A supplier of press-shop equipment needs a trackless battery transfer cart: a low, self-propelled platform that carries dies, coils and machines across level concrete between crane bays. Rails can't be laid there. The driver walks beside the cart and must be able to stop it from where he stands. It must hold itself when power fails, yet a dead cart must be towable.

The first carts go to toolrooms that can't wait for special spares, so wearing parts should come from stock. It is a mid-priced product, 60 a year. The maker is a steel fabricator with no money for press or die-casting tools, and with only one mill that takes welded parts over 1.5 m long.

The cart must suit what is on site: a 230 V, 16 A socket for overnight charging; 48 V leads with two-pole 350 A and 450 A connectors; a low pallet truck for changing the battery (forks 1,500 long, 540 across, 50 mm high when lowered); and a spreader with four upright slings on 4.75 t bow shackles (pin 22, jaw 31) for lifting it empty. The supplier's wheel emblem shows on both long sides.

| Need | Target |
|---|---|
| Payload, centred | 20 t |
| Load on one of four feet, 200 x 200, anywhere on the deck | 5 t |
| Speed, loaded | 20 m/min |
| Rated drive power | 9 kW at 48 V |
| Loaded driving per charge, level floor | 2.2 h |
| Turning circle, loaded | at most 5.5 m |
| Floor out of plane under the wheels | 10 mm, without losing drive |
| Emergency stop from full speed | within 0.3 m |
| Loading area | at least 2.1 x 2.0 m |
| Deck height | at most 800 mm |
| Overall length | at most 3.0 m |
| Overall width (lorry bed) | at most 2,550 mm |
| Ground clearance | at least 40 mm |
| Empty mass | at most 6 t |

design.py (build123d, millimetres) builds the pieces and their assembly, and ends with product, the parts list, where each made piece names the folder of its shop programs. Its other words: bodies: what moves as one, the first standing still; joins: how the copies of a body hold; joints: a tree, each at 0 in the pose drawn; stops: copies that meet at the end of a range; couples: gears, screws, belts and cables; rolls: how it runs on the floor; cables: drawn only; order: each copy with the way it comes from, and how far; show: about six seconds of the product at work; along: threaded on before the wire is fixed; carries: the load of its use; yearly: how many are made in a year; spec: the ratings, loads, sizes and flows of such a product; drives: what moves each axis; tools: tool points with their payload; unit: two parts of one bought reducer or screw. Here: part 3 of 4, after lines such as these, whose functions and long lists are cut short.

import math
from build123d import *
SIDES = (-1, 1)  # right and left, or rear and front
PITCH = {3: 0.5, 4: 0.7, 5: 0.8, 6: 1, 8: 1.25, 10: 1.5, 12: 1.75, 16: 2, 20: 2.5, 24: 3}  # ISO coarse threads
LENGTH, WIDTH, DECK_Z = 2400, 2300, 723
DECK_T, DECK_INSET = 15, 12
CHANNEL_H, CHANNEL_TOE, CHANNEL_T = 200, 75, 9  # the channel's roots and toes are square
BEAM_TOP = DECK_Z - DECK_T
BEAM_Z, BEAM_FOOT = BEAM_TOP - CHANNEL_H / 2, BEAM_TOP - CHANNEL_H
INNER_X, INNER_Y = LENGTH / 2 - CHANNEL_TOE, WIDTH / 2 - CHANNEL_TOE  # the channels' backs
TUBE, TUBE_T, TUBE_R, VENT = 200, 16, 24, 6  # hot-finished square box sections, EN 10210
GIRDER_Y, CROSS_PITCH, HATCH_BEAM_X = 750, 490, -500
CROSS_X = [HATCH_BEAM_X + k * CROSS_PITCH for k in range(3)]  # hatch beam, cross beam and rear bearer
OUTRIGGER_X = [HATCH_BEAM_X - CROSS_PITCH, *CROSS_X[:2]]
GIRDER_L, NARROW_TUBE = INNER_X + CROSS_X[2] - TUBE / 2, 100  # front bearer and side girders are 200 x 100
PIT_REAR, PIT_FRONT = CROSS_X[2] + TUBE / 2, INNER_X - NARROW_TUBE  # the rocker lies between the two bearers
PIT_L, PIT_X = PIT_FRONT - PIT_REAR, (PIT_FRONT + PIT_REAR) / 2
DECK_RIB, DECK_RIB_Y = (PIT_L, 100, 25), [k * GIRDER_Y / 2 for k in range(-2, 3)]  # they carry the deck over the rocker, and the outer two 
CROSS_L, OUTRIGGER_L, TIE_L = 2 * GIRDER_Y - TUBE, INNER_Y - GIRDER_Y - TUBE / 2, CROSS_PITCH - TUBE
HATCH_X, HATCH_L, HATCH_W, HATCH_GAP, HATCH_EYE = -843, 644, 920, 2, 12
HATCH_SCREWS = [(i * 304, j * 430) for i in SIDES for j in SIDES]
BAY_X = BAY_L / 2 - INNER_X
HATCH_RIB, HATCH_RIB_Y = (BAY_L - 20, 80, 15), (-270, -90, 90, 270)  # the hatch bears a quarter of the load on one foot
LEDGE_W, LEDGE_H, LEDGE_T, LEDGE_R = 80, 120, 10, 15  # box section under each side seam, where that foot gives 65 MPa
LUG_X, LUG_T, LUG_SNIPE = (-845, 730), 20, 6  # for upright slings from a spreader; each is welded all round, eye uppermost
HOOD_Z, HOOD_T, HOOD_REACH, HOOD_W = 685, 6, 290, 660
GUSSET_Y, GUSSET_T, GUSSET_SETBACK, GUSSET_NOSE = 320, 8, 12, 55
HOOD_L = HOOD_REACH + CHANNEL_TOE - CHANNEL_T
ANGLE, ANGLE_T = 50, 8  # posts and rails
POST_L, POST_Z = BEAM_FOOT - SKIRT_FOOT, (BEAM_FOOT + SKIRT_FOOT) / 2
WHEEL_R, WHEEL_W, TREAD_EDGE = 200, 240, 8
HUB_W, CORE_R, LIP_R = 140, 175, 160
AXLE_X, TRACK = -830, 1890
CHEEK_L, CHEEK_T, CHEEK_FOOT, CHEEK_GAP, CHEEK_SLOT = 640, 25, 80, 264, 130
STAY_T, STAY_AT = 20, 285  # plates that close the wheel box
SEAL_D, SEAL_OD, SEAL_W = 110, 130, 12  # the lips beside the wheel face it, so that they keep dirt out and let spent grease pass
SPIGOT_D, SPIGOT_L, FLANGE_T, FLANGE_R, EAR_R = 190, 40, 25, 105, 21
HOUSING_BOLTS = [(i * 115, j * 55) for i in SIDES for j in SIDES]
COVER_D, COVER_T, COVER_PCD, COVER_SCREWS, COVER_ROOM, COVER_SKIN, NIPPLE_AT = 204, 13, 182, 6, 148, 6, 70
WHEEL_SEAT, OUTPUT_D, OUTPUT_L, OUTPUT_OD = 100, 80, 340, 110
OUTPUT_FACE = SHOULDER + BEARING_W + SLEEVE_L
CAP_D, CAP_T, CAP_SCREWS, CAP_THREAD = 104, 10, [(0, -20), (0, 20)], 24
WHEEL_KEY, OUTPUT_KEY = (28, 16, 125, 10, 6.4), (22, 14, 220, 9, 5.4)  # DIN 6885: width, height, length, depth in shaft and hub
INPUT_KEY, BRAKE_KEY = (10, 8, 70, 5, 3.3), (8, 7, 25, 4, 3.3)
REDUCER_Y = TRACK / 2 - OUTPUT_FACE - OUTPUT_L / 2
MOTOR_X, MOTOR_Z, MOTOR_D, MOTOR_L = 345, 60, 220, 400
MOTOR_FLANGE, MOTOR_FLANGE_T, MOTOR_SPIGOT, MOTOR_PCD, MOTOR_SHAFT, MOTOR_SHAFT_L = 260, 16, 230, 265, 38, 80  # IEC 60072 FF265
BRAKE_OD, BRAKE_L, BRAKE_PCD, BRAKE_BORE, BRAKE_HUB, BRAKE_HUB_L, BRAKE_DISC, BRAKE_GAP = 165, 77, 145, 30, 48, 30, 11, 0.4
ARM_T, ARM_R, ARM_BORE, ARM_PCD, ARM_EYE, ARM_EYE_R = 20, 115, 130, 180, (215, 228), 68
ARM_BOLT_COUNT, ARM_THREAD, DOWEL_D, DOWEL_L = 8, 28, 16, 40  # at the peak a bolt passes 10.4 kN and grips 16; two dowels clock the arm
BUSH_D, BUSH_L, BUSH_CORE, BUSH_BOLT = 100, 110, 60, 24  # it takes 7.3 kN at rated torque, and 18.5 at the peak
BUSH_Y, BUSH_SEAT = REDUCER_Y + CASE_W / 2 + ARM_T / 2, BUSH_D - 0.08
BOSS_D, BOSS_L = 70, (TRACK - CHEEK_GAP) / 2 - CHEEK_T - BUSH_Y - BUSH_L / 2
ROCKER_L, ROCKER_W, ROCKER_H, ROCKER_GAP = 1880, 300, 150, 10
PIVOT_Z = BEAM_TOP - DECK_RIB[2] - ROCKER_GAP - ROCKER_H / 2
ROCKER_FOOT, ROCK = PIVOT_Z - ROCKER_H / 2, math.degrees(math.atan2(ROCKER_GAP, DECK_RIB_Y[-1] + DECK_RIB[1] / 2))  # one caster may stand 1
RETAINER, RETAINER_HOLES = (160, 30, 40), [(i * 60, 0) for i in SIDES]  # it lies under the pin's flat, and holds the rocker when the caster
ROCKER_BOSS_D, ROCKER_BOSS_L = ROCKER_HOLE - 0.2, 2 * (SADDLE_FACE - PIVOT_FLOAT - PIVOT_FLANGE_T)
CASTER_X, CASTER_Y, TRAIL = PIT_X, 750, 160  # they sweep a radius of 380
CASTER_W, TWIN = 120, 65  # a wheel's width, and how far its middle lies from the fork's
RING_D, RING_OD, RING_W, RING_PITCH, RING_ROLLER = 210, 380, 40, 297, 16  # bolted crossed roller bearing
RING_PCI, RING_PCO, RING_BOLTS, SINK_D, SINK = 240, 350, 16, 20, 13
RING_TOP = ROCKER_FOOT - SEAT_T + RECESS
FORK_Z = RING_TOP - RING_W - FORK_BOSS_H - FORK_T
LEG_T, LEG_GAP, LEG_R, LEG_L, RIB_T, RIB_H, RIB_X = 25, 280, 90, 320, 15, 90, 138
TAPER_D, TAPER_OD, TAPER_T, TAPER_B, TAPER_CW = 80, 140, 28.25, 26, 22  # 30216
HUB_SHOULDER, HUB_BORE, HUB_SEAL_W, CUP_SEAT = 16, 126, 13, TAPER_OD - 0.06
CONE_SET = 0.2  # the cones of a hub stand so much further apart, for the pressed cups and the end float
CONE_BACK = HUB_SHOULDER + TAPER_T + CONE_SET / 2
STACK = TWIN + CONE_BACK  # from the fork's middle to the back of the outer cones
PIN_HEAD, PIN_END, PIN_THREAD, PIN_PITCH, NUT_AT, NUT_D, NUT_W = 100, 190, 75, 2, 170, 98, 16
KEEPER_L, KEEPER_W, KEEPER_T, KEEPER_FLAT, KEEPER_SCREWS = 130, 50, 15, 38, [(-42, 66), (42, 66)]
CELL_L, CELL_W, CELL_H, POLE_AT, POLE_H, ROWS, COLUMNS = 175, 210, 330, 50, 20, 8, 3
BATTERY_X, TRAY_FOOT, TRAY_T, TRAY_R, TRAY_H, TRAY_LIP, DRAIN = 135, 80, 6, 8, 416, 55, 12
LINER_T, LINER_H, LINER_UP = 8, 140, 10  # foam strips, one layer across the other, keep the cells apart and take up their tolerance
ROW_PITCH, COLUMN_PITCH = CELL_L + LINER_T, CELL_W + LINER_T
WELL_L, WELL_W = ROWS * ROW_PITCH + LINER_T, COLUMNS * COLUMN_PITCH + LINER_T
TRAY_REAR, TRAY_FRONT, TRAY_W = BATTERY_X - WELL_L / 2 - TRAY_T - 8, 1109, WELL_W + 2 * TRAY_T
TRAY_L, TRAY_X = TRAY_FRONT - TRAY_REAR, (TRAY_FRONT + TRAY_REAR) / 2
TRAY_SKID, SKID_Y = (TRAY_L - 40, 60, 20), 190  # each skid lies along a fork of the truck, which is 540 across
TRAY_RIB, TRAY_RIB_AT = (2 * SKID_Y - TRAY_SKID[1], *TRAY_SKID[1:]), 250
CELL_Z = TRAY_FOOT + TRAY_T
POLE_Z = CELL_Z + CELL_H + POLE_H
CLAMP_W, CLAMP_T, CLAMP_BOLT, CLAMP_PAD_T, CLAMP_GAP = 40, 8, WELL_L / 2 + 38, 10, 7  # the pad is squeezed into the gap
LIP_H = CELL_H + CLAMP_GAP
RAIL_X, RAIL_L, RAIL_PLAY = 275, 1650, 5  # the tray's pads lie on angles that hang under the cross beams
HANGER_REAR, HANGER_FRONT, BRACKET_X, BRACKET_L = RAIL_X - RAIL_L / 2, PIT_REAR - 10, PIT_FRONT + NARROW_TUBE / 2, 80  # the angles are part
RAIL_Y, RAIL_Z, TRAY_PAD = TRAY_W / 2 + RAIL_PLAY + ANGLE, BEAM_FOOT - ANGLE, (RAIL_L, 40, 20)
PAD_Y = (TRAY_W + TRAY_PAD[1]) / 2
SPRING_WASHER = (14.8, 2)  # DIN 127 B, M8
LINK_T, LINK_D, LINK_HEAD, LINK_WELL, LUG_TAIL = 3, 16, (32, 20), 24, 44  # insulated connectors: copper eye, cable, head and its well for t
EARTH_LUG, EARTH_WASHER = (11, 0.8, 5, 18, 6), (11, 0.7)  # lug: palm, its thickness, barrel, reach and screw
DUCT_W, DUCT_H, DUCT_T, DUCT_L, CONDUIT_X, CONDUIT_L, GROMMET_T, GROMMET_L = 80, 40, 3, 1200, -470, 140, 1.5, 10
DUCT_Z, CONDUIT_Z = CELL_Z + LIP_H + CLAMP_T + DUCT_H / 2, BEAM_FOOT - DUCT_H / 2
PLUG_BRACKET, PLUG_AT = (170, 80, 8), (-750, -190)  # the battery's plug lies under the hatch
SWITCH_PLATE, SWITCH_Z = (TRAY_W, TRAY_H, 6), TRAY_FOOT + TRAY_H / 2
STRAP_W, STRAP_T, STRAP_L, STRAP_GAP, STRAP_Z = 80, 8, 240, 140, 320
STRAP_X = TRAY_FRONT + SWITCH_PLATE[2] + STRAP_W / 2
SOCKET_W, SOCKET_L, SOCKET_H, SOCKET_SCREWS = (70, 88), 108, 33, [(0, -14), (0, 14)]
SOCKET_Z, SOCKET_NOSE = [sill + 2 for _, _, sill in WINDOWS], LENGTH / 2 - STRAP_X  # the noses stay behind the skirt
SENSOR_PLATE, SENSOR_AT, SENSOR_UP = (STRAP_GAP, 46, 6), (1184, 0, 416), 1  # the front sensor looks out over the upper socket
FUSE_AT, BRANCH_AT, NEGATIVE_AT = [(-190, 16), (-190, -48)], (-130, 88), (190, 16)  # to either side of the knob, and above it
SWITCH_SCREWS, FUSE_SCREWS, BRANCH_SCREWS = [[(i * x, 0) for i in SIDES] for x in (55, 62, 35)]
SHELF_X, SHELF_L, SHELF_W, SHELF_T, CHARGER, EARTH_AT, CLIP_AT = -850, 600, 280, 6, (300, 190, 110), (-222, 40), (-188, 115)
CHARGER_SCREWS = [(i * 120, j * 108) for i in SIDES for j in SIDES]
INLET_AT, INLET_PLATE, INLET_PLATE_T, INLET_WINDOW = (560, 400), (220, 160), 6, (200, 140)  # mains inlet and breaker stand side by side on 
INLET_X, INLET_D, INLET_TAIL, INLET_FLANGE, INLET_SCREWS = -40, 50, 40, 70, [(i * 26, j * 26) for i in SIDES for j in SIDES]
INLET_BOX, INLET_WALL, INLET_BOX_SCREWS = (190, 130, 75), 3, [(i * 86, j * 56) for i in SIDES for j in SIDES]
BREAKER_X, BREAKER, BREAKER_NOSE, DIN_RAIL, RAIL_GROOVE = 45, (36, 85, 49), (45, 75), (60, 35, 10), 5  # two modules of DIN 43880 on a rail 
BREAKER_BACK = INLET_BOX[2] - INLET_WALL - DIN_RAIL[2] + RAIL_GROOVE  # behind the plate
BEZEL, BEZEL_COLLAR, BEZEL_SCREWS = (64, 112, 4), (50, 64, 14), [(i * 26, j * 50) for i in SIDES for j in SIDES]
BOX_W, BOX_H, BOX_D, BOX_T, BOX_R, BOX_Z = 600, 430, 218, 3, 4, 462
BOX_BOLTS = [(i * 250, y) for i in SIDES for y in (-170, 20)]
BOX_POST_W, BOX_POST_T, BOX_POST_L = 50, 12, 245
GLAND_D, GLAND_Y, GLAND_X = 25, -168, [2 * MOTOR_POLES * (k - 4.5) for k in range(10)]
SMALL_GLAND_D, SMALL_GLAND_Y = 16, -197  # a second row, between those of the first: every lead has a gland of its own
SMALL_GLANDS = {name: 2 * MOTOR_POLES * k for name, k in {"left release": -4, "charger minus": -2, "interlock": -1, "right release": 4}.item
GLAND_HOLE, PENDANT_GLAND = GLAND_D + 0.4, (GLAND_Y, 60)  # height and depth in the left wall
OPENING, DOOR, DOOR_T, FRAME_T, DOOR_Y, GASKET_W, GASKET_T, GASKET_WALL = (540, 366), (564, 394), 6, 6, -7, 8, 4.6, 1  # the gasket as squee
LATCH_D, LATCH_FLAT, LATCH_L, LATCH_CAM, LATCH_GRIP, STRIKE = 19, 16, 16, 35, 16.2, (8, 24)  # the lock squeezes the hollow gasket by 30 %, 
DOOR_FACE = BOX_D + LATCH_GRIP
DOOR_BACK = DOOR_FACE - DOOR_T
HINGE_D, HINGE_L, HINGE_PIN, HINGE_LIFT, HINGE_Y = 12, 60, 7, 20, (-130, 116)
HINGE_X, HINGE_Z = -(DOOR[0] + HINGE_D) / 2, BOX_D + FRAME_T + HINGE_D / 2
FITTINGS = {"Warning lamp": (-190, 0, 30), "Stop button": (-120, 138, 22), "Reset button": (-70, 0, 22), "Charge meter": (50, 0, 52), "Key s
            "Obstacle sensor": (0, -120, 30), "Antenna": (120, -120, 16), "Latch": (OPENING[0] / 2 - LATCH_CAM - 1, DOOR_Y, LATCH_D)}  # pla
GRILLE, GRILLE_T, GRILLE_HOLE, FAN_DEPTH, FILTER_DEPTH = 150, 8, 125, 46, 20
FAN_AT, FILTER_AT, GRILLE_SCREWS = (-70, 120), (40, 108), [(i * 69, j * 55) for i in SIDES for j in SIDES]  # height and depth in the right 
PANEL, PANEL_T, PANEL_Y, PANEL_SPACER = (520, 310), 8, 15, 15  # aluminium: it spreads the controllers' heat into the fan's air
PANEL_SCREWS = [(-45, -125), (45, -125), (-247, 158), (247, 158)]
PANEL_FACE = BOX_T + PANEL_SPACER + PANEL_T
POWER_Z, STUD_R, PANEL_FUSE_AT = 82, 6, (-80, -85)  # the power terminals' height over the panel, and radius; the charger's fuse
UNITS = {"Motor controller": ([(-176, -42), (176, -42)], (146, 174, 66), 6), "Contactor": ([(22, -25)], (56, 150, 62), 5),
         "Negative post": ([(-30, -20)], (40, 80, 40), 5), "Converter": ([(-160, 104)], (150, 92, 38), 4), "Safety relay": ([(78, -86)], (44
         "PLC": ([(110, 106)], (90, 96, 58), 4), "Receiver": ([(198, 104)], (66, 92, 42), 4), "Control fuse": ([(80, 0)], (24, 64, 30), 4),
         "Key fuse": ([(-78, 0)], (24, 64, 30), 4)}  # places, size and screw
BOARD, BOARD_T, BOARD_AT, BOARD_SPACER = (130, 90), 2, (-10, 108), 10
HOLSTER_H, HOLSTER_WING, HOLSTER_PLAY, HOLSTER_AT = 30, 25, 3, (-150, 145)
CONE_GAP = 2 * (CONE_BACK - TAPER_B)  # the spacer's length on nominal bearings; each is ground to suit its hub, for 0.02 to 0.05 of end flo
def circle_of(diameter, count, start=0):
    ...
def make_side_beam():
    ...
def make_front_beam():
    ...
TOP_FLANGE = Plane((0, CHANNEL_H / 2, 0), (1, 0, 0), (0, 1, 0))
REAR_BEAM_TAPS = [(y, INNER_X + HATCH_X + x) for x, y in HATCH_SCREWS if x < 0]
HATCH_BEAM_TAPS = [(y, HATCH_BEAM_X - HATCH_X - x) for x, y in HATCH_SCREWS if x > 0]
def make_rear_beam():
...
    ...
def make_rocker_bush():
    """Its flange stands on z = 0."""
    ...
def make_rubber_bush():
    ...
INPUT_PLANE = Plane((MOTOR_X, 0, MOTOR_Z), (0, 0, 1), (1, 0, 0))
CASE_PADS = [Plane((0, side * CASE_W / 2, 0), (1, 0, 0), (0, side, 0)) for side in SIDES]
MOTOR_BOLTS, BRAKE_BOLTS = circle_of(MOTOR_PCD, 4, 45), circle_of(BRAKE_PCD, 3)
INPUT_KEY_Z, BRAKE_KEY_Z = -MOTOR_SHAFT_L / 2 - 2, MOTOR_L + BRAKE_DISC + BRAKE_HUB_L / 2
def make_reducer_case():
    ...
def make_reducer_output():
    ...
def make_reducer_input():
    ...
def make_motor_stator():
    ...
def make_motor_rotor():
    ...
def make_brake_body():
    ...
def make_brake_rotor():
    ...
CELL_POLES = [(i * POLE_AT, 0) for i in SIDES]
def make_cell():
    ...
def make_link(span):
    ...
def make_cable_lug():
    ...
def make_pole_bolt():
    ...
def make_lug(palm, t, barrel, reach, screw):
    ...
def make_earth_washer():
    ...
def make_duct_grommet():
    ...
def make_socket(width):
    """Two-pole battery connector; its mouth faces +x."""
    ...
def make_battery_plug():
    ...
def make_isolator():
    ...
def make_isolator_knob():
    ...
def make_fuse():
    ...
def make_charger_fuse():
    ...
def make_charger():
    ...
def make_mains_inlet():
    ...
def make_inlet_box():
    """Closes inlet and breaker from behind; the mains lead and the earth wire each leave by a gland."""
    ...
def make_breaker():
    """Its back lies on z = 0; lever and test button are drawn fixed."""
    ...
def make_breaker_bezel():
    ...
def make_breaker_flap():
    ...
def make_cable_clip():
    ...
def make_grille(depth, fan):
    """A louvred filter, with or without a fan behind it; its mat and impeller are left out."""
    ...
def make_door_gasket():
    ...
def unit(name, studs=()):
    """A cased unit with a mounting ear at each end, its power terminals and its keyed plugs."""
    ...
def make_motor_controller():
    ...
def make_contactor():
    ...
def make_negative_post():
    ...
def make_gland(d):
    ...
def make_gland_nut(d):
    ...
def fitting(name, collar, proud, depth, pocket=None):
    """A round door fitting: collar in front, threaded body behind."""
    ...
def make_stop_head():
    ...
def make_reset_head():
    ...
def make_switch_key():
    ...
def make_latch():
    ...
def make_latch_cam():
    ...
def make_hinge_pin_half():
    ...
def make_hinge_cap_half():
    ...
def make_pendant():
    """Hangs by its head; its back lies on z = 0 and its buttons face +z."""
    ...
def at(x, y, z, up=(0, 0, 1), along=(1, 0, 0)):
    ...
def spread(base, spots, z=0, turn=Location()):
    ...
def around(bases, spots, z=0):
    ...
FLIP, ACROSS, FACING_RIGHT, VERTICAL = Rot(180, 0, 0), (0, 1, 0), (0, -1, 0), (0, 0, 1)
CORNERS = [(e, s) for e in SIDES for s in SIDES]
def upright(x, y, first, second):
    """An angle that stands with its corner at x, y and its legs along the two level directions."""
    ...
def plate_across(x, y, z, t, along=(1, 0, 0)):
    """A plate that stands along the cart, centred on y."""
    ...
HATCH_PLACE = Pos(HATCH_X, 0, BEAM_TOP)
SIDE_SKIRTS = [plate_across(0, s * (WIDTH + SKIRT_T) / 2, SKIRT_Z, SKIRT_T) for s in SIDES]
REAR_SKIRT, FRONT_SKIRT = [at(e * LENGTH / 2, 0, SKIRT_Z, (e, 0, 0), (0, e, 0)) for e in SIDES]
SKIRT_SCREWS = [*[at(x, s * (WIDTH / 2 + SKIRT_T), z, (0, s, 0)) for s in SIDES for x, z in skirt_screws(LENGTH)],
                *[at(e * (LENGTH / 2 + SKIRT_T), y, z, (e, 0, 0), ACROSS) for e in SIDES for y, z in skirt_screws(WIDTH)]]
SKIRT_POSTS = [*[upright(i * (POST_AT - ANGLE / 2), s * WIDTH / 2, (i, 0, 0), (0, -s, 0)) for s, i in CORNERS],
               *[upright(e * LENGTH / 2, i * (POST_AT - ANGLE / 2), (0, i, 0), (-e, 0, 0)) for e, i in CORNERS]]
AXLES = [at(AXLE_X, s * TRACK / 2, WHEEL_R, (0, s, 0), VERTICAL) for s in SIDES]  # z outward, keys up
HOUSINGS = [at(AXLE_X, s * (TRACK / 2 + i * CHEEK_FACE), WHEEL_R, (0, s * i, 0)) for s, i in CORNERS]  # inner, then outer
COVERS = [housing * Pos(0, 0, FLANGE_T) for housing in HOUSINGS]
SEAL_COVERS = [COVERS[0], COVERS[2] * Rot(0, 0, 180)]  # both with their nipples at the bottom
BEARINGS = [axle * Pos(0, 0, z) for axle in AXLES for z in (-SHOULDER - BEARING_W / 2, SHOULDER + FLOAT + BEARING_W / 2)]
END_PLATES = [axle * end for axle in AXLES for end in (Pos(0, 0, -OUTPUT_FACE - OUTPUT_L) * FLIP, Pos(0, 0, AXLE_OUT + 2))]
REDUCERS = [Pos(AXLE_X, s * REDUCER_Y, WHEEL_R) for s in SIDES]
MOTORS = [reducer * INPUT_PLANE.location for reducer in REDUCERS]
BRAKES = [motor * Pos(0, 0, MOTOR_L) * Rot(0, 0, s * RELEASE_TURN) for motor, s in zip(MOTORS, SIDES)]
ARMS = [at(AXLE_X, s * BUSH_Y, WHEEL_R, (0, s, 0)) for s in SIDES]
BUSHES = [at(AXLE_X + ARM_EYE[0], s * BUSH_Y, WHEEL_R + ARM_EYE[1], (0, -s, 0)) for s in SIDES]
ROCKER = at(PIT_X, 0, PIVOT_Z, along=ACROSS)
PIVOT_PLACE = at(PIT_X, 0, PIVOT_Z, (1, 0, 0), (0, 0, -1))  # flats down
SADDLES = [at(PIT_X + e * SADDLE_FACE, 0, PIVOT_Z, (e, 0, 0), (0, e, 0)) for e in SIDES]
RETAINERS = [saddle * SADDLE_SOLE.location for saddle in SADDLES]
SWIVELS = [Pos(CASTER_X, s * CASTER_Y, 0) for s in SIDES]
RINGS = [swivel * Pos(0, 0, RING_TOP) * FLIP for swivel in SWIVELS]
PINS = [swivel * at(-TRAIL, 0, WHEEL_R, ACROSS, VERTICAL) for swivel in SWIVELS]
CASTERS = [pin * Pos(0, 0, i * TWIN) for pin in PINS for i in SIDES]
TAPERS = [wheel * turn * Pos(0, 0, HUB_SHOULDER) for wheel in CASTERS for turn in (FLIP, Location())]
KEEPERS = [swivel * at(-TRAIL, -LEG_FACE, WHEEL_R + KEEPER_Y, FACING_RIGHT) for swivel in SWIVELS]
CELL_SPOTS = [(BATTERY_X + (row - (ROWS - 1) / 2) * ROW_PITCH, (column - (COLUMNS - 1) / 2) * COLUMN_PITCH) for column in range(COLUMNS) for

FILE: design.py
CELLS = [Pos(x, y, CELL_Z) * Rot(0, 0, 180 * (k // ROWS % 2)) for k, (x, y) in enumerate(CELL_SPOTS)]  # the middle column is turned round, so that all lie in series
POLES = [(x + i * POLE_AT, y) for x, y in CELL_SPOTS for i in SIDES]
POLE_END = (ROWS - 1) / 2 * ROW_PITCH + POLE_AT
CELL_LINKS = [(x + ROW_PITCH / 2, y) for k, (x, y) in enumerate(CELL_SPOTS) if k % ROWS < ROWS - 1]
ROW_LINKS = [(BATTERY_X + i * POLE_END, y) for i, y in zip(SIDES, CLAMP_Y)]
LUGS = [Pos(BATTERY_X + POLE_END, -COLUMN_PITCH, POLE_Z), at(BATTERY_X - POLE_END, COLUMN_PITCH, POLE_Z, along=FACING_RIGHT)]  # plus and minus
CLAMPS = [Pos(BATTERY_X, y, CELL_Z + LIP_H) for y in CLAMP_Y]
PLUG = at(*PLUG_AT, CELL_Z + LIP_H + PLUG_BRACKET[2], along=(-1, 0, 0))

DUCT_MOUTHS = [at(x + e * length / 2, s * y, z, (e, 0, 0), ACROSS)
               for x, y, z, length in ((BATTERY_X, CLAMP_Y[1], DUCT_Z, DUCT_L), (CONDUIT_X, REDUCER_Y, CONDUIT_Z, CONDUIT_L)) for e, s in CORNERS]
SOCKETS = [Pos(STRAP_X, 0, z) for z in SOCKET_Z]
SWITCH = at(TRAY_FRONT, 0, SWITCH_Z, (1, 0, 0), ACROSS)
ISOLATOR, BRANCH, *FUSES = spread(SWITCH, [(0, 0), BRANCH_AT, *FUSE_AT], turn=FLIP)
FRONT_POST = SWITCH * Pos(*NEGATIVE_AT) * FLIP * Rot(0, 0, 90)
FRONT_SENSOR = at(*SENSOR_AT, (1, 0, 0), ACROSS)
SHELF = Pos(SHELF_X, 0, BEAM_FOOT)
EARTH = SHELF * Pos(*EARTH_AT) * Rot(0, 0, 90)
INLET = REAR_SKIRT * Pos(*INLET_HOLE)
INLET_BACK = INLET * Pos(0, 0, -INLET_PLATE_T) * FLIP
BEZEL_PLACE = INLET * Pos(BREAKER_X, 0)

BOX = at(-LENGTH / 2, 0, BOX_Z, (-1, 0, 0), FACING_RIGHT)
LEFT_WALL = BOX * at(-BOX_W / 2, 0, 0, (-1, 0, 0), VERTICAL)  # x rearward, y up
GLANDS = [*[BOX * Pos(x, GLAND_Y) * FLIP for x in GLAND_X], LEFT_WALL * Pos(*PENDANT_GLAND[::-1])]
SMALL_GLAND_PLACES = [BOX * Pos(x, SMALL_GLAND_Y) * FLIP for x in SMALL_GLANDS.values()]
HOLSTER_PLACE = LEFT_WALL * Pos(*HOLSTER_AT[::-1])
PANEL_PLACE = BOX * Pos(0, 0, PANEL_FACE)
HINGES = spread(BOX, [(HINGE_X, y) for y in HINGE_Y], HINGE_Z)
PANEL_FUSE = PANEL_PLACE * Pos(*PANEL_FUSE_AT) * Rot(0, 0, 90)
FAN, FILTER = BOX * RIGHT_WALL.location * Pos(*FAN_AT), BOX * Pos(*FILTER_AT, DOOR_FACE)


def on_door(name, z=0):
    return BOX * Pos(*FITTINGS[name][:2], DOOR_FACE + z)


def panel_nut(name, t):
    d = FITTINGS[name][2]
    return Pos(0, 0, -t - 4) * make_nut(d + 6, 4, d)


def door_nut(name):
    return on_door(name) * panel_nut(name, DOOR_T)


if __name__ == "__main__":
    pan = {(d, length): make_pan_screw(d, length) for d, length in ((3, 6), (3, 12), (4, 10), (4, 16), (5, 10), (5, 12), (5, 16), (6, 8), (6, 10), (6, 12), (6, 16), (8, 12))}
    bolt = {(d, length): make_hex_bolt(d, length) for d, length in ((6, 16), (6, 40), (8, 16), (8, 25), (12, 25), (12, 35), (12, 60), (16, 45), (20, 45), (24, 140))}
    cap = {(d, length): make_cap_screw(d, length) for d, length in ((8, 90), (12, 40), (12, 50))}
    washer, sensor = make_spring_washer(), fitting("Obstacle sensor", 36, 12, 50)
    assembly = Compound(children=[
        *[at(0, s * INNER_Y, BEAM_Z, (0, s, 0)) * make_side_beam() for s in SIDES],  # Side beam
        at(INNER_X, 0, BEAM_Z, (1, 0, 0), ACROSS) * make_front_beam(),  # Front beam-1
        at(-INNER_X, 0, BEAM_Z, (-1, 0, 0), FACING_RIGHT) * make_rear_beam(),  # Rear beam-1
        *[Pos(GIRDER_L / 2 - INNER_X, s * GIRDER_Y, BEAM_Z) * make_girder() for s in SIDES],  # Girder
        at(HATCH_BEAM_X, 0, BEAM_Z, along=ACROSS) * make_hatch_beam(),  # Hatch beam-1
        at(CROSS_X[1], 0, BEAM_Z, along=ACROSS) * make_cross_beam(),  # Cross beam-1
        at(CROSS_X[2], 0, BEAM_Z, along=ACROSS) * make_rear_bearer(),  # Rear bearer-1
        at(PIT_FRONT + NARROW_TUBE / 2, 0, BEAM_Z, along=ACROSS) * make_front_bearer(),  # Front bearer-1
        *[Pos(PIT_X, s * (INNER_Y - NARROW_TUBE / 2), BEAM_Z) * make_side_girder() for s in SIDES],  # Side girder
        *[Pos(PIT_X, y, BEAM_TOP - DECK_RIB[2]) * make_deck_rib() for y in DECK_RIB_Y],  # Deck rib
        *[place * make_saddle() for place in SADDLES],  # Saddle
        *[Pos(x - CROSS_PITCH / 2, 0, BEAM_Z) * make_centre_tie() for x in CROSS_X[1:]],  # Centre tie
        *[at(x, s * (INNER_Y - OUTRIGGER_L / 2), BEAM_Z, along=ACROSS) * make_outrigger() for s in SIDES for x in OUTRIGGER_X],  # Outrigger
        *[Pos(BAY_X, s * (HATCH_W + HATCH_GAP) / 2, BEAM_TOP - LEDGE_H / 2) * make_hatch_ledge() for s in SIDES],  # Hatch ledge
        Pos(0, 0, BEAM_TOP) * make_deck(),  # Deck-1
        HATCH_PLACE * make_hatch(),  # Hatch-1
        *[plate_across(BAY_X, y, BEAM_TOP - HATCH_RIB[1] / 2, HATCH_RIB[2]) * make_hatch_rib() for y in HATCH_RIB_Y],  # Hatch rib
        HATCH_PLACE * Pos(0, 0, DECK_T) * make_set_screw(HATCH_EYE, 12),  # Hatch plug-1
        *[place * make_countersunk_screw(8, 25) for place in spread(HATCH_PLACE, HATCH_SCREWS, DECK_T)],  # Hatch screw
        *[at(x - s * LUG_T / 2, s * (INNER_Y + CHANNEL_T), BEAM_Z, (s, 0, 0), (0, s, 0)) * make_lifting_lug() for s in SIDES for x in LUG_X],  # Lifting lug
        Pos(-INNER_X - CHANNEL_T - HOOD_L / 2, 0, HOOD_Z - HOOD_T) * make_hood(),  # Hood-1
        *[plate_across(-INNER_X - CHANNEL_T, s * GUSSET_Y, HOOD_Z - HOOD_T, GUSSET_T) * make_hood_gusset() for s in SIDES],  # Hood gusset
        *[at(AXLE_X, s * (TRACK + i * CHEEK_GAP) / 2, WHEEL_R, (0, s * i, 0), (-s * i, 0, 0)) * make_wheel_cheek() for s, i in CORNERS],  # Wheel cheek
        *[at(AXLE_X + i * STAY_AT - STAY_T / 2, s * TRACK / 2, POST_Z, (1, 0, 0), ACROSS) * make_wheel_stay() for s, i in CORNERS],  # Wheel stay
        *[bush * Pos(0, 0, -BUSH_L / 2 - BOSS_L) * make_torque_boss() for bush in BUSHES],  # Torque boss
        *[upright(e * LENGTH / 2, s * WIDTH / 2, (-e, 0, 0), (0, -s, 0)) * make_corner_post() for e, s in CORNERS],  # Corner post
        *[place * make_skirt_post() for place in SKIRT_POSTS],  # Skirt post
        *[at(-LENGTH / 2, s * BOX_BOLTS[-1][0], BEAM_FOOT - BOX_POST_L / 2, (1, 0, 0), VERTICAL) * make_box_post() for s in SIDES],  # Box post
        *[at((HANGER_REAR + HANGER_FRONT) / 2, s * RAIL_Y, RAIL_Z, along=(-s, 0, 0)) * make_tray_hanger() for s in SIDES],  # Tray hanger
        *[at(BRACKET_X, s * RAIL_Y, RAIL_Z, along=(-s, 0, 0)) * make_tray_bracket() for s in SIDES],  # Tray bracket
        *[Pos(CONDUIT_X, s * REDUCER_Y, CONDUIT_Z) * make_motor_conduit() for s in SIDES],  # Motor conduit
        INLET * Pos(0, 0, -INLET_PLATE_T) * make_inlet_plate(),  # Inlet plate-1
        SHELF * Pos(0, 0, -SHELF_T) * make_charger_shelf(),  # Charger shelf-1
        *[place * make_side_skirt() for place in SIDE_SKIRTS],  # Side skirt
        FRONT_SKIRT * make_front_skirt(),  # Front skirt-1
        REAR_SKIRT * make_rear_skirt(),  # Rear skirt-1

        *[place * pan[8, 12] for place in SKIRT_SCREWS],  # Skirt screw

        *[axle * make_axle() for axle in AXLES],  # Axle
        *[axle * make_drive_core() for axle in AXLES],  # Drive core
        *[place * make_tread() for place in AXLES],  # Tread
        *[axle * Pos(WHEEL_SEAT / 2 - WHEEL_KEY[3], 0, 0) * make_key(WHEEL_KEY) for axle in AXLES],  # Wheel key
        *[axle * Pos(OUTPUT_D / 2 - OUTPUT_KEY[3], 0, OUTPUT_KEY_Z) * make_key(OUTPUT_KEY) for axle in AXLES],  # Output key
        *[axle * Pos(0, 0, z) * make_axle_sleeve() for axle in AXLES for z in (-OUTPUT_FACE, HUB_W / 2)],  # Axle sleeve
        *[place * make_end_plate() for place in END_PLATES],  # End plate
        *[place * make_countersunk_screw(10, 30) for place in around(END_PLATES[1::2], CAP_SCREWS, CAP_T)],  # End screw
        *[place * make_countersunk_screw(10, 140) for place in around(END_PLATES[::2], CAP_SCREWS, CAP_T)],  # Draw screw
        *[place * make_bearing_housing() for place in HOUSINGS],  # Bearing housing
        *[place * bolt[20, 45] for place in around(HOUSINGS, HOUSING_BOLTS, FLANGE_T)],  # Housing bolt
        *[place * make_spherical_outer_ring() for place in BEARINGS],  # Axle bearing outer ring
        *[place * make_spherical_inner_ring() for place in BEARINGS],  # Axle bearing inner ring
        *[place * make_seal(SEAL_D, SEAL_OD, SEAL_W) for place in [*[h * Pos(0, 0, SEAL_W - SPIGOT_L) * FLIP for h in HOUSINGS], *[c * Pos(0, 0, COVER_T) * FLIP for c in SEAL_COVERS]]],  # Axle seal
        *[place * make_seal_cover() for place in SEAL_COVERS],  # Seal cover
        *[place * make_blind_cover() for place in COVERS[1::2]],  # Blind cover
        *[place * bolt[8, 25] for place in around(COVERS, COVER_HOLES, COVER_T)],  # Cover screw
        *[place * Pos(0, 0, COVER_T) * make_grease_nipple() for place in COVERS[1::2]],  # Grease nipple
        *[place * Pos(0, NIPPLE_AT, COVER_T) * make_angle_nipple() for place in SEAL_COVERS],  # Angle nipple
        *[place * make_reducer_case() for place in REDUCERS],  # Reducer case
        *[axle * Pos(0, 0, -OUTPUT_FACE - OUTPUT_L / 2) * make_reducer_output() for axle in AXLES],  # Reducer output
        *[place * make_reducer_input() for place in MOTORS],  # Reducer input
        *[place * make_motor_stator() for place in MOTORS],  # Motor stator
        *[place * make_motor_rotor() for place in MOTORS],  # Motor rotor
        *[motor * Pos(MOTOR_SHAFT / 2 - INPUT_KEY[3], 0, INPUT_KEY_Z) * make_key(INPUT_KEY) for motor in MOTORS],  # Input key
        *[motor * Pos(BRAKE_BORE / 2 - BRAKE_KEY[3], 0, BRAKE_KEY_Z) * make_key(BRAKE_KEY) for motor in MOTORS],  # Brake key
        *[place * bolt[12, 35] for place in around(MOTORS, MOTOR_BOLTS, MOTOR_FLANGE_T)],  # Motor bolt
        *[place * make_brake_body() for place in BRAKES],  # Brake body
        *[motor * Pos(0, 0, MOTOR_L) * make_brake_rotor() for motor in MOTORS],  # Brake rotor
        *[place * washer for place in around(BRAKES, BRAKE_BOLTS, BRAKE_L)],  # Brake washer
        *[place * cap[8, 90] for place in around(BRAKES, BRAKE_BOLTS, BRAKE_L + SPRING_WASHER[1])],  # Brake screw
        *[plate_across(AXLE_X, s * BUSH_Y, WHEEL_R, ARM_T) * make_torque_arm() for s in SIDES],  # Torque arm
        *[place * bolt[16, 45] for place in around(ARMS, ARM_BOLTS, ARM_T / 2)],  # Arm bolt
        *[place * make_dowel() for place in around(ARMS, ARM_DOWELS, ARM_T / 2 - DOWEL_L)],  # Arm dowel
        *[place * make_rubber_bush() for place in BUSHES],  # Arm bush
        *[bush * Pos(0, 0, BUSH_L / 2) * bolt[BUSH_BOLT, 140] for bush in BUSHES],  # Bush bolt

        ROCKER * make_rocker(),  # Rocker-1
        *[at(PIT_X, s * ROCKER_L / 2, PIVOT_Z, (0, s, 0)) * make_rocker_end() for s in SIDES],  # Rocker end
        PIVOT_PLACE * make_rocker_boss(),  # Rocker boss-1
        *[PIVOT_PLACE * turn * Pos(0, 0, ROCKER_BOSS_L / 2) * make_rocker_bush() for turn in (FLIP, Location())],  # Rocker bush
        PIVOT_PLACE * make_rocker_pin(),  # Rocker pin-1
        *[place * make_retainer() for place in RETAINERS],  # Retainer
        *[place * bolt[12, 60] for place in around(RETAINERS, RETAINER_HOLES, RETAINER[2])],  # Retainer bolt
        *[swivel * Pos(0, 0, ROCKER_FOOT) * FLIP * make_caster_seat() for swivel in SWIVELS],  # Caster seat
        *[place * make_slewing_outer_ring() for place in RINGS],  # Slewing outer ring
        *[place * make_slewing_inner_ring() for place in RINGS],  # Slewing inner ring
        *[place * cap[12, 50] for place in around(RINGS, circle_of(RING_PCO, RING_BOLTS), RING_W - SINK)],  # Seat screw
        *[place * cap[12, 40] for place in around(RINGS, circle_of(RING_PCI, RING_BOLTS), RING_TOP - FORK_Z - SINK)],  # Fork screw
        *[swivel * Pos(0, 0, FORK_Z) * make_fork_plate() for swivel in SWIVELS],  # Fork plate
        *[swivel * plate_across(-TRAIL, i * (LEG_GAP + LEG_T) / 2, WHEEL_R, LEG_T) * make_fork_leg() for swivel in SWIVELS for i in SIDES],  # Fork leg
        *[swivel * at(RIB_X, 0, FORK_Z - RIB_H / 2, (1, 0, 0), ACROSS) * make_fork_rib() for swivel in SWIVELS],  # Fork rib
        *[place * make_caster_core() for place in CASTERS],  # Caster core
        *[place * make_caster_tread() for place in CASTERS],  # Caster tread
        *[place * make_taper_outer_ring() for place in TAPERS],  # Hub bearing outer ring
        *[place * Pos(0, 0, CONE_SET / 2) * make_taper_inner_ring() for place in TAPERS],  # Hub bearing inner ring
        *[place * Pos(0, 0, CASTER_W / 2 - HUB_SHOULDER) * FLIP * make_seal(PIN_HEAD, TAPER_OD, HUB_SEAL_W) for place in TAPERS],  # Hub seal
        *[pin * make_caster_pin() for pin in PINS],  # Caster pin
        *[pin * Pos(0, 0, STACK) * make_pin_sleeve() for pin in PINS],  # Pin sleeve
        *[pin * Pos(0, 0, CONE_BACK - TWIN) * make_wheel_spacer() for pin in PINS],  # Wheel spacer
        *[place * Pos(0, 0, -CONE_GAP / 2) * make_cone_spacer() for place in CASTERS],  # Cone spacer
        *[pin * Pos(0, 0, NUT_AT) * make_locknut() for pin in PINS],  # Locknut
        *[place * make_keeper() for place in KEEPERS],  # Keeper
        *[place * bolt[12, 35] for place in around(KEEPERS, KEEPER_HOLES, KEEPER_T)],  # Keeper bolt

        Pos(TRAY_X, 0, TRAY_FOOT) * make_battery_tray(),  # Battery tray-1
        *[at(BATTERY_X + e * WELL_L / 2, 0, CELL_Z, (e, 0, 0), (0, e, 0)) * make_tray_end() for e in SIDES],  # Tray end
        *[plate_across(BATTERY_X, (k - COLUMNS / 2) * COLUMN_PITCH, CELL_Z + LINER_UP + LINER_H / 2, LINER_T) * make_side_liner() for k in range(COLUMNS + 1)],  # Side liner
        *[at(BATTERY_X + (k - ROWS / 2) * ROW_PITCH - LINER_T / 2, 0, CELL_Z + LINER_UP + 1.5 * LINER_H, (1, 0, 0), ACROSS) * make_end_liner() for k in range(ROWS + 1)],  # End liner
        *[at(BATTERY_X + e * TRAY_RIB_AT, 0, TRAY_FOOT - TRAY_RIB[2], along=ACROSS) * make_tray_rib() for e in SIDES],  # Tray rib
        *[Pos(TRAY_X, s * SKID_Y, TRAY_FOOT - TRAY_SKID[2]) * make_tray_skid() for s in SIDES],  # Tray skid
        *[Pos(RAIL_X, s * PAD_Y, RAIL_Z + ANGLE_T) * make_tray_pad() for s in SIDES],  # Tray pad
        *[Pos(BRACKET_X, s * PAD_Y, RAIL_Z) * FLIP * bolt[12, 25] for s in SIDES],  # Tray bolt
        *[at(TRAY_FRONT, s * PLATE_BOLTS[-1][0], SWITCH_Z, (-1, 0, 0), VERTICAL) * make_tray_post() for s in SIDES],  # Tray post
        *[place * cell for cell in [make_cell()] for place in CELLS],  # Cell
        *[place * make_cell_clamp() for place in CLAMPS],  # Cell clamp
        *[place * Pos(0, 0, -CLAMP_PAD_T) * make_clamp_pad() for place in CLAMPS],  # Clamp pad
        *[place * bolt[6, 16] for place in around(CLAMPS, CLAMP_HOLES, CLAMP_T)],  # Clamp bolt
        *[Pos(BATTERY_X, y, DUCT_Z) * make_cable_duct() for y in CLAMP_Y],  # Cable duct
        *[Pos(x, y, POLE_Z) * link for link in [make_link(ROW_PITCH - 2 * POLE_AT)] for x, y in CELL_LINKS],  # Cell link
        *[at(x, y, POLE_Z, along=ACROSS) * make_link(COLUMN_PITCH) for x, y in ROW_LINKS],  # Row link
        *[place * make_cable_lug() for place in LUGS],  # Cable lug
        *[Pos(x, y, POLE_Z + LINK_T) * washer for x, y in POLES],  # Pole washer
        *[Pos(x, y, POLE_Z + LINK_T + SPRING_WASHER[1]) * screw for screw in [make_pole_bolt()] for x, y in POLES],  # Pole bolt
        *[place * make_duct_grommet() for place in DUCT_MOUTHS],  # Duct grommet
        PLUG * Pos(-PLUG_INSET, 0, -PLUG_BRACKET[2]) * make_plug_bracket(),  # Plug bracket-1
        PLUG * make_socket(SOCKET_W[0]),  # Battery socket-1
        PLUG * Pos(SOCKET_NOSE) * Rot(0, 0, 180) * make_battery_plug(),  # Battery plug-1
        SWITCH * make_switch_plate(),  # Switch plate-1
        *[place * bolt[8, 16] for place in spread(SWITCH, PLATE_BOLTS, SWITCH_PLATE[2])],  # Plate bolt
        *[plate_across(STRAP_X, s * (STRAP_GAP + STRAP_T) / 2, STRAP_Z, STRAP_T, VERTICAL) * make_socket_strap() for s in SIDES],  # Socket strap
        *[socket * at(0, 0, -STRAP_T, along=ACROSS) * make_socket_shelf() for socket in SOCKETS],  # Socket shelf
        SOCKETS[0] * make_socket(SOCKET_W[0]),  # Charge socket-1
        SOCKETS[1] * make_socket(SOCKET_W[1]),  # Supply socket-1
        *[place * bolt[6, 40] for place in around([*SOCKETS, PLUG], SOCKET_SCREWS, SOCKET_H)],  # Socket bolt
        FRONT_SENSOR * Pos(0, SENSOR_UP, -SENSOR_PLATE[2]) * make_sensor_plate(),  # Sensor plate-1
        ISOLATOR * make_isolator(),  # Isolator-1
        ISOLATOR * make_isolator_knob(),  # Isolator knob-1
        *[place * make_fuse() for place in FUSES],  # Main fuse
        *[place * make_charger_fuse() for place in (BRANCH, PANEL_FUSE)],  # Charger fuse
        *[place * pan[6, 12] for place in spread(ISOLATOR, SWITCH_SCREWS, 6) + around(FUSES, FUSE_SCREWS, 6)],  # Switch screw
        *[place * pan[5, 10] for place in spread(SWITCH, POST_SCREWS, -4, FLIP)],  # Post screw
        SHELF * make_charger(),  # Charger-1
        SHELF * Pos(*CLIP_AT) * make_cable_clip(),  # Cable clip-1
        *[place * pan[6, 10] for place in spread(SHELF, [*CHARGER_SCREWS, CLIP_AT], 4)],  # Charger screw
        EARTH * make_earth_washer(),  # Earth washer-1
        EARTH * Pos(0, 0, EARTH_WASHER[1]) * make_lug(*EARTH_LUG),  # Earth lug-1
        EARTH * Pos(0, 0, EARTH_WASHER[1] + EARTH_LUG[1]) * pan[6, 8],  # Earth screw-1
        INLET * Pos(INLET_X, 0) * make_mains_inlet(),  # Mains inlet-1
        *[place * pan[5, 12] for place in spread(INLET, INLET_TAPS, 5)],  # Inlet screw
        INLET_BACK * make_inlet_box(),  # Inlet box-1
        *[place * pan[5, 16] for place in spread(INLET, INLET_BOX_SCREWS)],  # Inlet box screw
        BEZEL_PLACE * Pos(0, 0, -INLET_PLATE_T - BREAKER_BACK) * make_breaker(),  # Breaker-1
        BEZEL_PLACE * make_breaker_bezel(),  # Breaker bezel-1
        BEZEL_PLACE * make_breaker_flap(),  # Breaker flap-1
        *[place * pan[4, 10] for place in spread(INLET, BEZEL_TAPS, BEZEL[2])],  # Bezel screw

        BOX * make_box_shell(),  # Box shell-1
        *[BOX * plate_across(0, j * (BOX_H - BOX_T) / 2, BOX_T, BOX_T) * make_box_end() for j in SIDES],  # Box end
        BOX * Pos(0, 0, BOX_D) * make_door_frame(),  # Door frame-1
        HOLSTER_PLACE * make_holster(),  # Holster-1
        *[place * bolt[8, 16] for place in spread(BOX, BOX_BOLTS, BOX_T)],  # Box bolt
        *[place * make_gland(GLAND_D) for place in GLANDS],  # Gland
        *[place * Pos(0, 0, -BOX_T - 6) * make_gland_nut(GLAND_D) for place in GLANDS],  # Gland nut
        *[place * make_gland(SMALL_GLAND_D) for place in SMALL_GLAND_PLACES],  # Small gland
        *[place * Pos(0, 0, -BOX_T - 6) * make_gland_nut(SMALL_GLAND_D) for place in SMALL_GLAND_PLACES],  # Small gland nut
        *[place * make_nut(10, PANEL_SPACER, 6) for place in spread(BOX, PANEL_SCREWS, BOX_T)],  # Panel standoff
        *[place * pan[6, 8] for place in spread(BOX, PANEL_SCREWS, 0, FLIP)],  # Standoff screw
        *[place * pan[6, 16] for place in spread(PANEL_PLACE, PANEL_SCREWS)],  # Panel screw
        PANEL_PLACE * Pos(0, 0, -PANEL_T) * make_electrical_panel(),  # Electrical panel-1
        *[place * make_motor_controller() for place in spread(PANEL_PLACE, UNITS["Motor controller"][0])],  # Motor controller
        PANEL_PLACE * Pos(*UNITS["Contactor"][0]) * make_contactor(),  # Contactor-1
        *[place * make_negative_post() for place in (PANEL_PLACE * Pos(*UNITS["Negative post"][0]), FRONT_POST)],  # Negative post
        PANEL_PLACE * Pos(*UNITS["Converter"][0]) * unit("Converter"),  # Converter-1
        PANEL_PLACE * Pos(*UNITS["PLC"][0]) * unit("PLC"),  # PLC-1
        PANEL_PLACE * Pos(*UNITS["Receiver"][0]) * unit("Receiver"),  # Receiver-1
        PANEL_PLACE * Pos(*UNITS["Control fuse"][0]) * unit("Control fuse"),  # Control fuse-1
        PANEL_PLACE * Pos(*UNITS["Key fuse"][0]) * unit("Key fuse"),  # Key fuse-1
        PANEL_PLACE * Pos(*UNITS["Safety relay"][0]) * unit("Safety relay"),  # Safety relay-1
        *[place * pan[6, 12] for place in spread(PANEL_PLACE, panel_taps(6), 4)],  # Controller screw
        *[place * pan[5, 12] for place in spread(PANEL_PLACE, panel_taps(5), 4)],  # Contactor screw
        *[place * pan[4, 10] for place in spread(PANEL_PLACE, panel_taps(4), 4)],  # Module screw
        *[place * make_nut(5.5, BOARD_SPACER, 3) for place in spread(PANEL_PLACE, BOARD_POSTS)],  # Board standoff
        PANEL_PLACE * Pos(*BOARD_AT, BOARD_SPACER) * make_relay_board(),  # Relay board-1
        *[place * pan[3, 12] for place in spread(PANEL_PLACE, BOARD_POSTS, -PANEL_T, FLIP)],  # Board back screw
        *[place * pan[3, 6] for place in spread(PANEL_PLACE, BOARD_POSTS, BOARD_SPACER + BOARD_T)],  # Board screw
        BOX * Pos(0, DOOR_Y, BOX_D + FRAME_T) * make_door_gasket(),  # Door gasket-1

        BOX * Pos(0, 0, DOOR_BACK) * make_door(),  # Door-1
        *[hinge * Rot(-90, 0, 0) * make_hinge_pin_half() for hinge in HINGES],  # Hinge pin half
        *[hinge * Rot(-90, 0, 0) * make_hinge_cap_half() for hinge in HINGES],  # Hinge cap half
        on_door("Latch") * make_latch(),  # Latch-1
        on_door("Latch") * make_latch_cam(),  # Latch cam-1
        on_door("Latch", -DOOR_T - 3) * make_nut(22, 3, LATCH_D),  # Latch nut-1
        on_door("Stop button") * fitting("Stop button", 30, 11, 47, (18.3, 12)),  # Stop button-1
        on_door("Stop button") * make_stop_head(),  # Stop head-1
        door_nut("Stop button"),  # Stop nut-1
        on_door("Reset button") * fitting("Reset button", 30, 11, 45, (18.3, 12)),  # Reset button-1
        on_door("Reset button") * make_reset_head(),  # Reset head-1
        door_nut("Reset button"),  # Reset nut-1
        on_door("Key switch") * fitting("Key switch", 30, 9, 45, (19.3, 7)),  # Key switch-1
        on_door("Key switch") * make_switch_key(),  # Switch key-1
        door_nut("Key switch"),  # Key switch nut-1
        on_door("Charge meter") * fitting("Charge meter", 58, 6, 45),  # Charge meter-1
        door_nut("Charge meter"),  # Meter nut-1
        on_door("Warning lamp") * fitting("Warning lamp", 56, 40, 35),  # Warning lamp-1
        door_nut("Warning lamp"),  # Lamp nut-1
        *[place * sensor for place in (on_door("Obstacle sensor"), FRONT_SENSOR)],  # Obstacle sensor
        door_nut("Obstacle sensor"),  # Sensor nut-1
        FRONT_SENSOR * panel_nut("Obstacle sensor", SENSOR_PLATE[2]),  # Sensor nut-2
        on_door("Antenna") * fitting("Antenna", 48, 24, 24),  # Antenna-1
        door_nut("Antenna"),  # Antenna nut-1
        FAN * make_grille(FAN_DEPTH, fan=True),  # Filter fan-1
        FILTER * make_grille(FILTER_DEPTH, fan=False),  # Outlet filter-1
        *[place * pan[4, 16] for place in around([FAN, FILTER], GRILLE_SCREWS, GRILLE_T)],  # Grille screw
        HOLSTER_PLACE * Pos(0, HOLSTER_H / 2) * make_pendant(),  # Pendant-1
    ])


# The product's description

def n(name, *numbers):
    return [f"{name}-{k}" for k in numbers]


def run(name, count, batch=1):
    """The copies of one batch, where each batch has count of them."""
    return n(name, *range((batch - 1) * count + 1, batch * count + 1))


def xyz(place, x=0, y=0, z=0):
    return list((place * Pos(x, y, z)).position)


def thread(d, start, end, male=False, pitch=None):
    return {"male": male, "d": d, "pitch": pitch or PITCH[d], "from": list(start), "to": list(end)}


def taps(d, spots, depth, plane=Plane.XY):
    return [thread(d, xyz(plane.location, *spot), xyz(plane.location, *spot, -depth)) for spot in spots]


def top(z):
    return Plane.XY.offset(z)


def made(material, finish, *names, **words):
    return {name: {"folder": name.lower().replace(" ", "_"), "material": material, "finish": finish, **words} for name in names}


def bought(name, material, finish, grams, **words):
    return {"bought": name, "material": material, "finish": finish, "grams": grams, **words}


def fitting_pieces(name, nut, sold_as, finish, grams):
    d = FITTINGS[name][2]
    return {name: bought(sold_as, "pa6", finish, grams, threads=[thread(d, (0, 0, 0), (0, 0, -14), True, 1.5)]),
            nut: bought(sold_as, "pa6", "black plastic", 5, threads=[thread(d, (0, 0, 0), (0, 0, 4), pitch=1.5)])}


S355, S235, YELLOW, GREY = "structural steel S355", "mild steel S235", "#f9ab00 paint", "#36485a paint"
REDUCER = "helical-bevel reducer 94 to 1, 6000 N m, hollow shaft 80 x 340, input FF265 for shaft 38 x 80"
MOTOR = "DC traction motor 48 V 4.5 kW 110 A, 1500 rpm, 29 N m, 72 N m at 275 A for 30 s, IP44, flange FF265, shaft 38 x 80, with tail shaft"
BRAKE = "spring-applied brake 40 N m, 24 V 50 W, bore 30, 165 x 77, flange, latching hand release with a release switch, 2 NC, 24 V 3 A"
AXLE_BEARING, HUB_BEARING = "spherical roller bearing 22218, 90 x 160 x 40", "taper roller bearing 30216, 80 x 140 x 28.25"
SLEWING, HINGE = "bolted crossed roller bearing 210 x 380 x 40, static 281 kN", "weld-on lift-off hinge 12 x 60, pin 7"
GLAND, LATCH = "nylon cable gland M25 x 1.5 with locknut, for 9 to 17 mm", "cam lock 19 x 16, with a ramped cam of 35"
ISOLATOR_SWITCH, LOCK_WASHER = "two-pole battery isolator switch 48 V 400 A, breaks under load, red push-pull knob", "spring lock washer M8, DIN 127 B, 8.1 x 14.8 x 2"
STOP, KEY_SWITCH = "latching emergency stop button 22 mm, 2 NC, 24 V 3 A", "key switch 22 mm, three positions: pendant, off, radio, 24 V 3 A"
RESET, BATTERY_PLUG = "push button 22 mm, 1 NO, 24 V 3 A", "two-pole battery connector 350 A with eight pilot contacts, socket and plug"
SMALL_GLAND, BREAKER_COVER = "nylon cable gland M16 x 1.5 with locknut, for 4.5 to 10 mm", "hinged clear cover IP65 for a breaker of two modules"
BREAKER_BOX = "back box IP65, 190 x 130 x 75, with two gripping glands and a two-pole 30 mA residual current breaker 230 V 16 A on its rail"
CONNECTOR = "fully insulated flexible cell connector 70 mm2, M8"
PIECES = {
    **made(S355, YELLOW, "Side beam", "Front beam", "Girder", "Cross beam", "Rear bearer", "Front bearer", "Side girder", "Centre tie", "Outrigger",
           "Deck", "Deck rib", "Saddle", "Hatch", "Hatch rib", "Hatch ledge", "Lifting lug"),
    **made(S355, YELLOW, "Rear beam", threads=taps(8, REAR_BEAM_TAPS, CHANNEL_T, TOP_FLANGE)),
    **made(S355, YELLOW, "Hatch beam", threads=taps(8, HATCH_BEAM_TAPS, TUBE_T, top(TUBE / 2))),
    **made(S235, YELLOW, "Hood", "Hood gusset", "Charger shelf"),
    **made(S355, GREY, "Wheel cheek", "Wheel stay", "Torque boss", "Rocker", "Rocker end", "Rocker boss", "Caster seat", "Torque arm", "Fork plate", "Fork leg", "Fork rib"),
    **made(S235, GREY, "Corner post", "Skirt post", "Box post", "Tray hanger", "Tray bracket", "Motor conduit", "Inlet plate",
           "Side skirt", "Front skirt", "Rear skirt", "Box shell", "Box end", "Door frame", "Door", "Holster"),
    **made(S235, "black paint", "Battery tray", "Tray end", "Tray pad", "Tray rib", "Tray skid", "Tray post", "Plug bracket", "Cell clamp", "Cable duct",
           "Switch plate", "Socket strap", "Socket shelf", "Sensor plate"),
    **made(S355, "zinc steel", "Keeper", "Retainer"),
    **made("steel C45", GREY, "Seal cover", "Blind cover"),
    **made("steel C45", "blackened steel", "End plate"),
    **made("steel C45", "ground steel", "Axle sleeve", "Pin sleeve", "Wheel spacer", "Cone spacer"),
    **made("alloy steel 42CrMo4", "ground steel", "Axle", "Rocker pin"),
    **made("alloy steel 42CrMo4", "ground steel", "Caster pin", threads=[thread(PIN_THREAD, (0, 0, NUT_AT - 1), (0, 0, PIN_END), True, PIN_PITCH)]),
    **made("cast steel", GREY, "Bearing housing"),
    **made("cast steel", "#c4c8cc paint", "Drive core", "Caster core"),
    **made("rubber PU", "#5f8f2f rubber", "Tread", "Caster tread"),  # polyurethane of 93 Shore A, cured on the core
    **made("foam", "black foam", "Side liner", "End liner", "Clamp pad"),  # soft closed-cell EPDM
    **made("aluminium 5052-H32", "aluminium", "Electrical panel"),
    **made("FR4", "green plastic", "Relay board"),
    **{name: {"bought": size} for name, size in {  # those of the drives, casters and battery tray are class 8.8 or better (the arm bolts 10.9), and set with thread locker, which the joins leave out
        "Hatch screw": "ISO10642 M8x25", "Skirt screw": "ISO7045 M8x12", "End screw": "ISO10642 M10x30", "Draw screw": "ISO10642 M10x140", "Housing bolt": "ISO4017 M20x45", "Cover screw": "ISO4017 M8x25",
        "Motor bolt": "ISO4017 M12x35", "Brake screw": "ISO4762 M8x90", "Arm bolt": "ISO4017 M16x45", "Bush bolt": "ISO4017 M24x140", "Seat screw": "ISO4762 M12x50",
        "Arm dowel": "ISO2338 16x40", "Retainer bolt": "ISO4017 M12x60", "Inlet box screw": "ISO7045 M5x16", "Bezel screw": "ISO7045 M4x10",
        "Fork screw": "ISO4762 M12x40", "Keeper bolt": "ISO4017 M12x35", "Clamp bolt": "ISO4017 M6x16", "Plate bolt": "ISO4017 M8x16", "Tray bolt": "ISO4017 M12x25",
        "Socket bolt": "ISO4017 M6x40", "Switch screw": "ISO7045 M6x12", "Charger screw": "ISO7045 M6x10", "Earth screw": "ISO7045 M6x8", "Post screw": "ISO7045 M5x10", "Hatch plug": "ISO4026 M12x12",
        "Inlet screw": "ISO7045 M5x12", "Box bolt": "ISO4017 M8x16", "Standoff screw": "ISO7045 M6x8", "Panel screw": "ISO7045 M6x16", "Controller screw": "ISO7045 M6x12",
        "Contactor screw": "ISO7045 M5x12", "Module screw": "ISO7045 M4x10", "Grille screw": "ISO7045 M4x16", "Board back screw": "ISO7045 M3x12", "Board screw": "ISO7045 M3x6"}.items()},
    **{name: bought(f"round-ended parallel key {b} x {h} x {length}, DIN 6885", "steel C45", "bright steel", round(b * h * length * 0.0075))
       for name, (b, h, length, _, _) in {"Wheel key": WHEEL_KEY, "Output key": OUTPUT_KEY, "Input key": INPUT_KEY, "Brake key": BRAKE_KEY}.items()},
    "Axle bearing outer ring": bought(AXLE_BEARING, "bearing steel 100Cr6", "ground steel", 1300),
    "Axle bearing inner ring": bought(AXLE_BEARING, "bearing steel 100Cr6", "ground steel", 2100),
    "Hub bearing outer ring": bought(HUB_BEARING, "bearing steel 100Cr6", "ground steel", 528),
    "Hub bearing inner ring": bought(HUB_BEARING, "bearing steel 100Cr6", "ground steel", 1072),
    "Slewing outer ring": bought(SLEWING, "bearing steel", "ground steel", 11895),
    "Slewing inner ring": bought(SLEWING, "bearing steel", "ground steel", 9405, threads=taps(12, circle_of(RING_PCI, RING_BOLTS), RING_W, top(RING_W))),
    "Axle seal": bought("rotary shaft seal 110 x 130 x 12, type A, nbr", "rubber", "black rubber", 100),
    "Hub seal": bought("rotary shaft seal 100 x 140 x 13, type A, nbr", "rubber", "black rubber", 170),
    "Grease nipple": bought("straight grease nipple M6 x 1", "zinc steel", "zinc steel", 2.5, threads=[thread(6, (0, 0, -5.5), (0, 0, 0), True)]),
    "Angle nipple": bought("right-angle grease nipple M6 x 1", "zinc steel", "zinc steel", 8.3, threads=[thread(6, (0, 0, -5.5), (0, 0, 0), True)]),
    **{name: bought(LOCK_WASHER, "zinc steel", "zinc steel", 1.6) for name in ("Brake washer", "Pole washer")},
    "Locknut": bought("self-locking shaft locknut M75 x 2, 98 x 16", "steel C45", "blackened steel", 380, threads=[thread(PIN_THREAD, (0, 0, 0), (0, 0, NUT_W), pitch=PIN_PITCH)]),
    "Arm bush": bought("steel-cased rubber bush 24 x 100 x 110, radial 20 kN", "steel, bonded rubber", "black rubber", 3200),
    "Rocker bush": bought("flanged bronze bush with graphite plugs 70 x 85 x 80, flange 105 x 7.5", "phosphor bronze", "bronze", 1300),
    "Reducer case": bought(REDUCER, "cast iron", "#2c5a8c paint", 140000, threads=taps(12, MOTOR_BOLTS, 20, INPUT_PLANE) + [t for pad in CASE_PADS for t in taps(16, ARM_BOLTS, ARM_THREAD, pad)]),
    "Reducer output": bought(REDUCER, "case-hardening steel 16MnCr5", "ground steel", 60000),
    "Reducer input": bought(REDUCER, "case-hardening steel 16MnCr5", "ground steel", 2400),
    "Motor stator": bought(MOTOR, "steel and copper", "black paint", 60000, threads=taps(8, BRAKE_BOLTS, 18, top(MOTOR_L))),
    "Motor rotor": bought(MOTOR, "steel and copper", "copper", 25000),
    "Brake body": bought(BRAKE, "mild steel S235", "zinc steel", 7450),
    "Brake rotor": bought(BRAKE, "steel hub, aluminium disc with linings", "black linings", 578),
    "Cell": bought("sealed lead-acid battery cell 2 V 400 Ah, 210 x 175 x 350", "ABS", "light grey plastic", 28000, threads=taps(8, CELL_POLES, 16, top(CELL_H + POLE_H))),
    "Cell link": bought(f"{CONNECTOR}, centres {ROW_PITCH - 2 * POLE_AT}", "copper", "black plastic", 95),
    "Row link": bought(f"{CONNECTOR}, centres {COLUMN_PITCH}", "copper", "black plastic", 190),
    "Cable lug": bought("fully insulated battery end terminal 70 mm2, M8", "copper", "black plastic", 55),
    "Pole bolt": bought("battery pole bolt M8 x 16 with insulated head", "stainless steel 304", "black plastic", 22, threads=[thread(8, (0, 0, 0), (0, 0, -16), True)]),
    "Battery socket": bought(BATTERY_PLUG, "PC", "#d8dadc plastic", 340),
    "Battery plug": bought(BATTERY_PLUG, "PC", "#d8dadc plastic", 380),
    "Inlet box": bought(BREAKER_BOX, "PC", "light grey plastic", 420, threads=taps(5, INLET_BOX_SCREWS, 14, Plane.XY.reverse())),
    "Breaker": bought(BREAKER_BOX, "pa6", "white plastic", 220),
    "Breaker bezel": bought(BREAKER_COVER, "PC", "light grey plastic", 35),
    "Breaker flap": bought(BREAKER_COVER, "PC", "clear", 14),
    "Cable clip": bought("screw-down cable clamp for leads of 9 and 4 mm", "pa6", "black plastic", 9),
    "Filter fan": bought("filter fan 24 V 5 W, 60 m3/h, IP54, cut-out 125", "ABS", "light grey plastic", 450),
    "Outlet filter": bought("outlet filter IP54, cut-out 125", "ABS", "light grey plastic", 130),
    "Door gasket": bought("hollow self-adhesive door seal 8 x 6, joined to a frame, 0.06 N a mm at 30 %", "foam", "black foam", 22),
    "Safety relay": bought("two-channel safety relay 24 V 3 W, cross-fault detection, monitored reset, three volt-free force-guided outputs 60 V 6 A", "PC", "yellow plastic", 280),
    "Earth lug": bought("earth ring terminal 2.5 mm2, M6", "copper", "tin", 1.5),
    "Earth washer": bought("toothed lock washer M6, DIN 6797 A", "spring steel", "zinc steel", 0.3),
    "Duct grommet": bought("push-in edge grommet for 80 x 40 x 3 tube", "rubber", "black rubber", 8),
    "Charge socket": bought("touch-proof two-pole battery connector 350 A with two pilot contacts, grey", "PC", "#d8dadc plastic", 330),
    "Supply socket": bought("touch-proof two-pole battery connector 450 A with two pilot contacts, blue", "PC", "#1e7fd6 plastic", 420),
    "Isolator": bought(ISOLATOR_SWITCH, "pa6", "black plastic", 950),
    "Isolator knob": bought(ISOLATOR_SWITCH, "pa6", "red plastic", 40),
    "Main fuse": bought("fuse 300 A 80 V, ANL, in a covered holder", "pa6", "black plastic", 260),
    "Charger fuse": bought("fuse 70 A 70 V, MIDI, in a covered holder", "pa6", "black plastic", 60),
    "Control fuse": bought("fuse 10 A 80 V, in a covered holder", "pa6", "black plastic", 35),
    "Key fuse": bought("fuse 5 A 80 V, in a covered holder", "pa6", "black plastic", 35),
    "Charger": bought("sealed battery charger IP65, 230 V to 48 V 50 A, four stages, with mains fuse", "aluminium", "aluminium", 8500),
    "Mains inlet": bought("CEE mains inlet 230 V 16 A, 2P+E, IP44", "pa6", "blue plastic", 130),
    "Gland": bought(GLAND, "pa6", "black plastic", 19, threads=[thread(GLAND_D, (0, 0, 0), (0, 0, -10), True, 1.5)]),
    "Gland nut": bought(GLAND, "pa6", "black plastic", 3, threads=[thread(GLAND_D, (0, 0, 0), (0, 0, 6), pitch=1.5)]),
    "Small gland": bought(SMALL_GLAND, "pa6", "black plastic", 7, threads=[thread(SMALL_GLAND_D, (0, 0, 0), (0, 0, -10), True, 1.5)]),
    "Small gland nut": bought(SMALL_GLAND, "pa6", "black plastic", 1.5, threads=[thread(SMALL_GLAND_D, (0, 0, 0), (0, 0, 6), pitch=1.5)]),
    "Panel standoff": bought("brass hexagon spacer M6 x 15, tapped through", "brass", "brass", 8, threads=taps(6, [(0, 0)], PANEL_SPACER, top(PANEL_SPACER))),
    "Board standoff": bought("brass hexagon spacer M3 x 10, tapped through", "brass", "brass", 1.8, threads=taps(3, [(0, 0)], BOARD_SPACER, top(BOARD_SPACER))),
